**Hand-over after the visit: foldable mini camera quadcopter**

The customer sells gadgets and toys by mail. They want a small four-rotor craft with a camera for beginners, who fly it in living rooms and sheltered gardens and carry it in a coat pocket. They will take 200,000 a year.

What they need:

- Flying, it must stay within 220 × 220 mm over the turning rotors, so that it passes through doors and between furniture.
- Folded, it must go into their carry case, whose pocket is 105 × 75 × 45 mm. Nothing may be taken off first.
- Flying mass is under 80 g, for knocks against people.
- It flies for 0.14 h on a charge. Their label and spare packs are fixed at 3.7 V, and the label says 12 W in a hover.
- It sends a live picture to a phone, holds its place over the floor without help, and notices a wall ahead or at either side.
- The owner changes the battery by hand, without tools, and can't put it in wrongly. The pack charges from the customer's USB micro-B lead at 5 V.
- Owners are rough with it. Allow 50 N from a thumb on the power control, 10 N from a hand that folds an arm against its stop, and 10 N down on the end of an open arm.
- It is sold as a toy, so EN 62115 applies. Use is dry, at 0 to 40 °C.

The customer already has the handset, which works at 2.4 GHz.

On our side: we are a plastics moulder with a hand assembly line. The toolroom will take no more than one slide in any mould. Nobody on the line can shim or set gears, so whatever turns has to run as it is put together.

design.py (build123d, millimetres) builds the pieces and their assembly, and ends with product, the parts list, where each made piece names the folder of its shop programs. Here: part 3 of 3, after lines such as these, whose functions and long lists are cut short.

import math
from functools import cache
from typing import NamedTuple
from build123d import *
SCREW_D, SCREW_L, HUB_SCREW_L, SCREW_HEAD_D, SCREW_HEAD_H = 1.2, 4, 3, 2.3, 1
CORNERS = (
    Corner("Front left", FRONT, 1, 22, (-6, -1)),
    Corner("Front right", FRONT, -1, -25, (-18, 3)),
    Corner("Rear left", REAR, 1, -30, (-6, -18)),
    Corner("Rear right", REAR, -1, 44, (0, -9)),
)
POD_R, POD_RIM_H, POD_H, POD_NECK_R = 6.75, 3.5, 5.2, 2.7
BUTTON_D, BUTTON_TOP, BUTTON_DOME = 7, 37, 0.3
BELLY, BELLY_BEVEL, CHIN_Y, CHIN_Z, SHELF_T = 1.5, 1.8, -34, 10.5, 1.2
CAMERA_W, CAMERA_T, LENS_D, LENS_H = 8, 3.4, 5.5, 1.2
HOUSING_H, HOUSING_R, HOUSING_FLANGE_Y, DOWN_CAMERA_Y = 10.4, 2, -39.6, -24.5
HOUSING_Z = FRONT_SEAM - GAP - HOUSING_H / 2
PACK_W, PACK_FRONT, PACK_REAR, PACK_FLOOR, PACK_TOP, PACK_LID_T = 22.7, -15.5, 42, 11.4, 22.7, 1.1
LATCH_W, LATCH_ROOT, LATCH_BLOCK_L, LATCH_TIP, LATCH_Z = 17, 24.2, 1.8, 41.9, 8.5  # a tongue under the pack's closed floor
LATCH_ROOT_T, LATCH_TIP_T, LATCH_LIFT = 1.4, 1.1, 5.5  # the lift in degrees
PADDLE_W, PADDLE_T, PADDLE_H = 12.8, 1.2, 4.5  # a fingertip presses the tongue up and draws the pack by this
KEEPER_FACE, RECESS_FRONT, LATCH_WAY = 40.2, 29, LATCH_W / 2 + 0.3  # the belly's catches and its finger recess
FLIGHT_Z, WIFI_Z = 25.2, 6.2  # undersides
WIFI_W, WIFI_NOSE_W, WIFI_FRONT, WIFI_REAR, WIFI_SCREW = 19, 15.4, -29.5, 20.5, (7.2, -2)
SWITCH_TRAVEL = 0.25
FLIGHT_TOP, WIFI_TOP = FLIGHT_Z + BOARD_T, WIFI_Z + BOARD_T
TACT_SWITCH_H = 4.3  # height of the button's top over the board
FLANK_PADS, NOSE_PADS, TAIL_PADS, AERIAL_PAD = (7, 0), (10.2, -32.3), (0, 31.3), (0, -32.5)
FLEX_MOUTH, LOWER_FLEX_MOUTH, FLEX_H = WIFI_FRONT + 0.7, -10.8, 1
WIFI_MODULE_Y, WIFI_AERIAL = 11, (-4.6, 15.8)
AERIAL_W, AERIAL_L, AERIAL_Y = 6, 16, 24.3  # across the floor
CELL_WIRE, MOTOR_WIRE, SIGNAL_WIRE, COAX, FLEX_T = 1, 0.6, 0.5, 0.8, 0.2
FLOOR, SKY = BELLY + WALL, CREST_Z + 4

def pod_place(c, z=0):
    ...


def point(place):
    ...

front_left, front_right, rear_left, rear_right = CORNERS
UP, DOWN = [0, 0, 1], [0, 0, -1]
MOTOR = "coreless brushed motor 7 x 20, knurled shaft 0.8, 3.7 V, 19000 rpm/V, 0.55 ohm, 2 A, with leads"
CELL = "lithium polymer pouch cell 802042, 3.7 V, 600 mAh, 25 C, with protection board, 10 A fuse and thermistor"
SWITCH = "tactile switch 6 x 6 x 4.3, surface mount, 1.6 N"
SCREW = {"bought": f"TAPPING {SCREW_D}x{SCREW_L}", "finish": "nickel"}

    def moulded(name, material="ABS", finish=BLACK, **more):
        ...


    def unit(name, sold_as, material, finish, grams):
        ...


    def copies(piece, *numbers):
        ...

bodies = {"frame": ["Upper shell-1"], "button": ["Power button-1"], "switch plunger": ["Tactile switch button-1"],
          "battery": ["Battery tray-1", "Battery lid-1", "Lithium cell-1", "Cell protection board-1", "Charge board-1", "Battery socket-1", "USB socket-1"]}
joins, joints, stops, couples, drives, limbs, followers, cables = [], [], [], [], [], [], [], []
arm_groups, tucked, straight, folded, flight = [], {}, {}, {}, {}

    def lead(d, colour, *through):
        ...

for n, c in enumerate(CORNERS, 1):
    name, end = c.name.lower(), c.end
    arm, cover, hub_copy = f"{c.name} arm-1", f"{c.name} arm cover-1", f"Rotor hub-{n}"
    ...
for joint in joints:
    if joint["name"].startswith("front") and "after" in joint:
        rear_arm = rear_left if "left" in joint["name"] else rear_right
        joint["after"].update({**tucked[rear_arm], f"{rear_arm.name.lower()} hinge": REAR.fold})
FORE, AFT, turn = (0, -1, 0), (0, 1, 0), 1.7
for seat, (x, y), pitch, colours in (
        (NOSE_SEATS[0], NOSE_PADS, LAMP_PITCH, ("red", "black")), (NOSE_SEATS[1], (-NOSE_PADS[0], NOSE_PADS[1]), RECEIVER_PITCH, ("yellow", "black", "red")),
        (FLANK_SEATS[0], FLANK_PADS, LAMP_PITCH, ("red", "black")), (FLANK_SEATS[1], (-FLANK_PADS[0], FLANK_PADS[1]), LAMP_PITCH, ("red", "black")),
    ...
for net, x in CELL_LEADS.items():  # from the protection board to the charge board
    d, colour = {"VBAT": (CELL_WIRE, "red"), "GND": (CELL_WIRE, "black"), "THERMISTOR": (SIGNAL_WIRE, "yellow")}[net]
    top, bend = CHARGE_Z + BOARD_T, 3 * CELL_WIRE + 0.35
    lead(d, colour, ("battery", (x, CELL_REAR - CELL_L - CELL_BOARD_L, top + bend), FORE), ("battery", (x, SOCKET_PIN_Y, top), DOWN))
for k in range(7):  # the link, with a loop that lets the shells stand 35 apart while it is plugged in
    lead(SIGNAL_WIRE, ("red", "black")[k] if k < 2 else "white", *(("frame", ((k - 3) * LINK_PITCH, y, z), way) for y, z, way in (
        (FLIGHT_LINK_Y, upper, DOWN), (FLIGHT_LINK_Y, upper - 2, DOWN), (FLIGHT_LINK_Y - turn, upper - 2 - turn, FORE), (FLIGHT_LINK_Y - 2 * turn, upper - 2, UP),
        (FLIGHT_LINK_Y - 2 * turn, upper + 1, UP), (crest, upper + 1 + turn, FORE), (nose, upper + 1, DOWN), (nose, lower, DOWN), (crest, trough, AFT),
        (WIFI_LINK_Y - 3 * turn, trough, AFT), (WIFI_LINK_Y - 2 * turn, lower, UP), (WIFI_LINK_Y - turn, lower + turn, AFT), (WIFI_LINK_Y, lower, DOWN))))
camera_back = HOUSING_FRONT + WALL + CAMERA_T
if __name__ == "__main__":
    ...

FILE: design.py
    lead(FLEX_T, "orange", ("frame", (0, camera_back, HOUSING_Z + 1), AFT), ("frame", (0, camera_back + 1.5, HOUSING_Z - 0.5), DOWN), ("frame", (0, camera_back + 1.5, CHIN_Z), DOWN),
         ("frame", (0, -33, WIFI_Z), AFT), ("frame", (0, FLEX_MOUTH - 1, WIFI_TOP + FLEX_H), AFT), ("frame", (0, FLEX_MOUTH, WIFI_TOP + FLEX_H), AFT))
    camera_rear = DOWN_CAMERA_Y + CAMERA_W / 2
    lead(FLEX_T, "orange", ("frame", (0, camera_rear, WIFI_Z - 0.4), AFT), ("frame", (0, (camera_rear + LOWER_FLEX_MOUTH) / 2, FLOOR + 0.5), AFT),
         ("frame", (0, LOWER_FLEX_MOUTH, WIFI_Z - FLEX_H), AFT))
    lead(SIGNAL_WIRE, "white", ("frame", (*AERIAL_PAD, FLIGHT_Z), DOWN), ("frame", (-turn, AERIAL_PAD[1], FLIGHT_Z - turn), (-1, 0, 0)), ("frame", (-6.5, -31.5, 22.5), (-1, 0.3, -0.5)),
         ("frame", (-10.3, -29.5, 16), DOWN), ("frame", (-10.3, -28.5, 4), DOWN))  # the radio's aerial, a quarter wave with a free end
    bend, level = 3 * COAX + 0.2, WIFI_TOP + 2.6
    lead(COAX, "grey", ("frame", (*WIFI_AERIAL, level), AFT), ("frame", (WIFI_AERIAL[0], WIFI_REAR + 0.9 - bend, level), AFT), ("frame", (WIFI_AERIAL[0], WIFI_REAR + 0.9, level - bend), DOWN),
         ("frame", (WIFI_AERIAL[0] + 3, AERIAL_Y - 1, FLOOR + FLEX_T + COAX / 2), (1, 0.5, 0)))  # coax to the WiFi aerial

    limbs.append({"name": "battery latch", "of": "Battery tray-1", "at": [0, LATCH_ROOT, LATCH_Z + LATCH_ROOT_T / 2], "axis": [1, 0, 0], "range": [0, LATCH_LIFT],
                  "box": [[-LATCH_WAY, LATCH_ROOT + 0.6, LATCH_Z - PADDLE_H - 0.2], [LATCH_WAY, LATCH_TIP + 0.5, LATCH_Z + LATCH_ROOT_T + 0.2]]})
    joints += [
        # Past the switch's click the board gives 0.3 more, until the button lands in its well; the range ends at the click
        {"name": "button", "type": "slide", "on": "frame", "moves": "button", "at": [0, 0, BUTTON_TOP], "axis": DOWN, "range": [-0.3, SWITCH_TRAVEL], "holds_by": "hand"},
        {"name": "switch", "type": "slide", "on": "frame", "moves": "switch plunger", "at": [0, 0, FLIGHT_TOP + TACT_SWITCH_H], "axis": DOWN, "range": [0, SWITCH_TRAVEL]},
        {"name": "battery", "type": "slide", "on": "frame", "moves": "battery", "at": [0, PACK_REAR, PACK_FLOOR], "axis": [0, 1, 0], "range": [0, PACK_REAR - PACK_FRONT + 1],
         "comes_out": True, "after": {"battery latch": LATCH_LIFT}, "holds_by": ["Battery tray-1", "Lower shell-1"]}]
    followers.append({"joint": "switch", "between": ["Tactile switch button-1", "Power button-1"], "toward": -1})
    joins += [
        ["Wedge-1", "Upper shell-1", "stake"], ["Left eye-1", "Upper shell-1", "glue"], ["Right eye-1", "Upper shell-1", "glue"],
        ["Front camera-1", "Camera housing-1", "glue"], ["Downward camera-1", "WiFi board-1", "glue"], ["WiFi aerial-1", "Lower shell-1", "glue"],
        *([lamp_copy, "Upper shell-1", "glue"] for lamp_copy in ("Nose infrared emitter-1", "Infrared receiver-1", *copies("Side infrared emitter", 1, 2), "Tail lamp-1")),
        ["Receiver sleeve-1", "Infrared receiver-1", "crimp"],
        ["Tactile switch body-1", "Flight board-1", "solder"], ["Battery plug-1", "Flight board-1", "solder"],
        ["Master switch-1", "Flight board-1", "solder"], ["Watchdog-1", "Flight board-1", "solder"], ["Barometer foam-1", "Flight board-1", "glue"],
        ["Link connector-1", "Flight board-1", "solder"], ["Link connector-2", "WiFi board-1", "solder"],
        ["Battery socket-1", "Charge board-1", "solder"], ["USB socket-1", "Charge board-1", "solder"], ["Battery lid-1", "Battery tray-1", "weld"],
        ["Lithium cell-1", "Battery lid-1", "glue"]]  # double-sided tape, whose thickness is left out
    all_tucked = {joint: angle for angles in tucked.values() for joint, angle in angles.items()}
    rear_hinges, front_hinges = ({joint: angle for joint, angle in folded.items() if joint.startswith(end)} for end in ("rear", "front"))

    product = {
        "name": "Foldable mini camera quadcopter",
        "yearly": 200000,
        "pieces": {
            **moulded("Upper shell"), **moulded("Lower shell"), **moulded("Wedge", finish="#dcd6d2 paint", set=True), **moulded("Power button"), **moulded("Camera housing"),
            **moulded("Left eye", "PC", "#7fd68c plastic"), **moulded("Right eye", "PC", "#7fd68c plastic"),
            **{name: piece for c in CORNERS for half in ("arm", "arm cover") for name, piece in moulded(f"{c.name} {half}").items()},
            **moulded("Pinion", "acetal (POM)", "white plastic"), **moulded("Crown gear", "PA6", "white plastic"),
            **moulded("Rotor hub", "PA6"), **moulded("Hub cap"), **moulded("Clockwise blade", "PP", "#302e30 plastic"), **moulded("Anticlockwise blade", "PP", "#302e30 plastic"),
            **moulded("Battery tray"), **moulded("Battery lid"),
            "Rotor shaft": {"folder": "rotor_shaft", "material": "stainless steel 304", "finish": "stainless steel"},
            "Flight board": {"folder": "flight_board", "material": "FR4", "finish": "green"},
            "WiFi board": {"folder": "wifi_board", "material": "FR4", "finish": "green"},
            "Charge board": {"folder": "charge_board", "material": "FR4", "finish": "green"},
            "Barometer foam": {"folder": "barometer_foam", "material": "foam", "finish": "black foam"},
            **unit("Motor can", MOTOR, "steel, nickel plated", "nickel", 3.3), **unit("Motor shaft", MOTOR, "stainless steel", "steel", 0.09),
            **unit("Bush", "flanged sintered bush 1.5 x 3 x 2.4, flange 4 x 0.4, oiled", "sintered bronze", "bronze", 0.09),
            **unit("Motor connector", "keyed wire-to-board socket and plug Molex Pico-EZmate, 2 poles, 1.2 mm pitch, 2.8 A", "nylon and gilt bronze", "black plastic", 0.04),
            **unit("Link connector", "keyed wire-to-board socket and plug JST SH, 7 poles, 1 mm pitch, top entry, 1 A", "nylon and tinned bronze", "white plastic", 0.15),
            **unit("Front camera", "camera module 8 x 8 with JPEG output, fixed lens, 45 degrees, on flat flex, 2.8 V", "plastic and glass", "#101014 plastic", 0.4),
            **unit("Downward camera", "optical flow camera module 8 x 8, fixed lens, 120 degrees, on flat flex, 2.8 V", "plastic and glass", "#101014 plastic", 0.4),
            **unit("WiFi aerial", "flexible printed aerial 2.4 GHz, 6 x 16, self-adhesive, with coax lead", "copper on polyimide", "black plastic", 0.15),
            **unit("Nose infrared emitter", "infrared LED 3 mm, 940 nm, narrow beam, 1.3 V 20 mA", "epoxy", "#8890a0 plastic", 0.1),
            **unit("Side infrared emitter", "infrared LED 3 mm, 940 nm, low dome, wide beam, 1.3 V 20 mA", "epoxy", "#383c48 plastic", 0.08),
            **unit("Tail lamp", "red LED 3 mm, low dome, 2 V 20 mA", "epoxy", "#48383c plastic", 0.08),
            **unit("Infrared receiver", "infrared receiver 3 mm, 38 kHz, 3 V", "epoxy", "#18181c plastic", 0.1),
            **unit("Receiver sleeve", "heat-shrink sleeve 4 mm, 2 to 1, thin wall, carbon black, opaque at 940 nm", "polyolefin", "black plastic", 0.01),
            **unit("Tactile switch body", SWITCH, "pa6", "black plastic", 0.25), **unit("Tactile switch button", SWITCH, "pom", "grey plastic", 0.025),
            **unit("Lithium cell", CELL, "foil pouch, lithium polymer", "silver foil", 12.5), **unit("Cell protection board", CELL, "circuit board under polyimide tape", "yellow tape", 0.4),
            **unit("Battery plug", "blade battery plug, 4 blades, 2 mm pitch, 10 A on two pairs, for boards", "nylon and gilt brass", "black plastic", 0.5),
            **unit("Battery socket", "blade battery socket, 4 blades, 2 mm pitch, 10 A on two pairs, for boards", "nylon and phosphor bronze", "white plastic", 0.4),
            **unit("USB socket", "USB micro-B socket, surface mount, 5 V 1.8 A", "stainless steel and plastic", "steel", 0.2),
            **unit("Master switch", "P-channel MOSFET 3.3 x 3.3, surface mount, 20 V, 12 A, 8 milliohm at 2.5 V", "epoxy and copper", "black plastic", 0.03),
            **unit("Watchdog", "watchdog timer SOT-23-5, 0.1 s, 3 V", "epoxy and copper", "black plastic", 0.02),
            "Hub screw": SCREW | {"bought": f"TAPPING {SCREW_D}x{HUB_SCREW_L}"}, "Arm screw": SCREW, "Shell screw": SCREW, "Board screw": SCREW},
        "bodies": bodies, "joins": joins, "joints": joints, "stops": stops, "couples": couples, "limbs": limbs, "followers": followers, "drives": drives, "cables": cables,
        "balances": True,
        "order": [
            {"put": ["Upper shell-1"]},
            {"put": ["Power button-1", "Left eye-1", "Right eye-1"], "from": UP, "travel": 8},
            {"put": ["Wedge-1"], "from": UP, "travel": 8},
            {"put": ["Tail lamp-1"], "path": [[0, -5, 0], [0, 0, -30]]},
            {"group": "flight board", "steps": [
                {"put": ["Flight board-1"]}, {"put": ["Tactile switch body-1", "Tactile switch button-1"], "from": UP, "travel": 5},
                {"put": ["Master switch-1", "Watchdog-1", "Battery plug-1", "Link connector-1", *copies("Motor connector", 1, 2, 3, 4)], "from": DOWN, "travel": 5},
                {"put": ["Barometer foam-1"], "from": UP, "travel": 5}]},
            {"put": ["@flight board"], "from": DOWN, "travel": 30},
            {"group": "receiver", "steps": [{"put": ["Infrared receiver-1"]}, {"put": ["Receiver sleeve-1"], "from": [0, 1, 0], "travel": 5}]},
            {"put": ["@receiver"], "from": DOWN, "travel": 10},
            {"put": ["Nose infrared emitter-1", *copies("Side infrared emitter", 1, 2)], "from": DOWN, "travel": 10},
            {"put": copies("Board screw", 1, 2, 3, 4), "from": DOWN, "travel": 28},
            *arm_groups,
            # The upper shell lies on its back in a nest that also carries the four pods, until the belly is screwed on
            *({"put": [f"@{c.name.lower()} arm"], "from": DOWN, "travel": 16} for c in CORNERS),
            {"group": "belly", "steps": [
                {"put": ["Lower shell-1"]}, {"put": ["WiFi aerial-1"], "from": UP, "travel": 26},
                {"group": "wifi board", "steps": [  # the downward camera is plugged in and stuck under the board on the bench
                    {"put": ["WiFi board-1"]}, {"put": ["Link connector-2"], "from": UP, "travel": 5}, {"put": ["Downward camera-1"], "from": DOWN, "travel": 5}]},
                {"put": ["@wifi board"], "from": UP, "travel": 24}, {"put": copies("Board screw", 5, 6), "from": UP, "travel": 24},
                {"group": "front camera", "steps": [{"put": ["Camera housing-1"]}, {"put": ["Front camera-1"], "from": [0, 1, 0], "travel": 8}]},
                {"put": ["@front camera"], "from": UP, "travel": 14}]},
            {"put": ["@belly"], "from": DOWN, "travel": 28},
            {"put": copies("Shell screw", 1, 2, 3, 4), "from": DOWN, "travel": 28},
            {"put": copies("Rotor hub", 1, 2, 3, 4), "from": UP, "travel": 6},
            {"put": [*copies("Clockwise blade", 1, 2, 3, 4), *copies("Anticlockwise blade", 1, 2, 3, 4)], "from": UP, "travel": 8},
            {"put": copies("Hub cap", 1, 2, 3, 4), "from": UP, "travel": 5},
            {"put": copies("Hub screw", 1, 2, 3, 4), "from": UP, "travel": 6},
            {"group": "battery", "steps": [
                {"put": ["Battery tray-1"]},
                {"group": "charge board", "steps": [
                    {"put": ["Charge board-1"]}, {"put": ["USB socket-1"], "from": DOWN, "travel": 5}, {"put": ["Battery socket-1"], "from": UP, "travel": 5}]},
                {"group": "lid", "steps": [{"put": ["Battery lid-1"]}, {"put": ["Lithium cell-1", "Cell protection board-1"], "from": DOWN, "travel": 10},
                                           {"put": ["@charge board"], "from": DOWN, "travel": 6}]},  # soldered to the cell's leads while they can be reached
                {"put": ["@lid"], "from": UP, "travel": 10}]},
            {"put": ["@battery"], "from": [0, 1, 0], "travel": 60}],
        "show": [
            {"move": all_tucked, "seconds": 0.6}, {"move": rear_hinges, "seconds": 0.6}, {"move": front_hinges, "seconds": 0.6},
            {"move": dict.fromkeys(front_hinges, 0), "seconds": 0.6}, {"move": dict.fromkeys(rear_hinges, 0), "seconds": 0.6},
            {"move": {"button": SWITCH_TRAVEL}, "seconds": 0.2}, {"move": {"button": 0}, "light": True, "seconds": 0.2},
            {"move": {**straight, **dict.fromkeys(flight, 360)}, "seconds": 0.8}, {"move": flight | dict.fromkeys(flight, 2520), "seconds": 2.2, "steady": True}],
        "spec": {"grams": 63,  # the flying mass is an estimate
                 "size": [190, None, 40], "volts": 3.7, "watts": 12, "run_hours": 0.14, "use": "toy", "rpm": 11000,
                 "loads": [{"joint": "button", "newtons": 50}, {"joint": "front left hinge", "newtons": 10}, {"joint": "rear left hinge", "newtons": 10},
                           *({"on": f"{c.name} arm-1", "newtons": 10, "way": DOWN, "at": point(pod_place(c, POD_RIM_H))} for c in (front_left, rear_left))]},  # a hand
    }
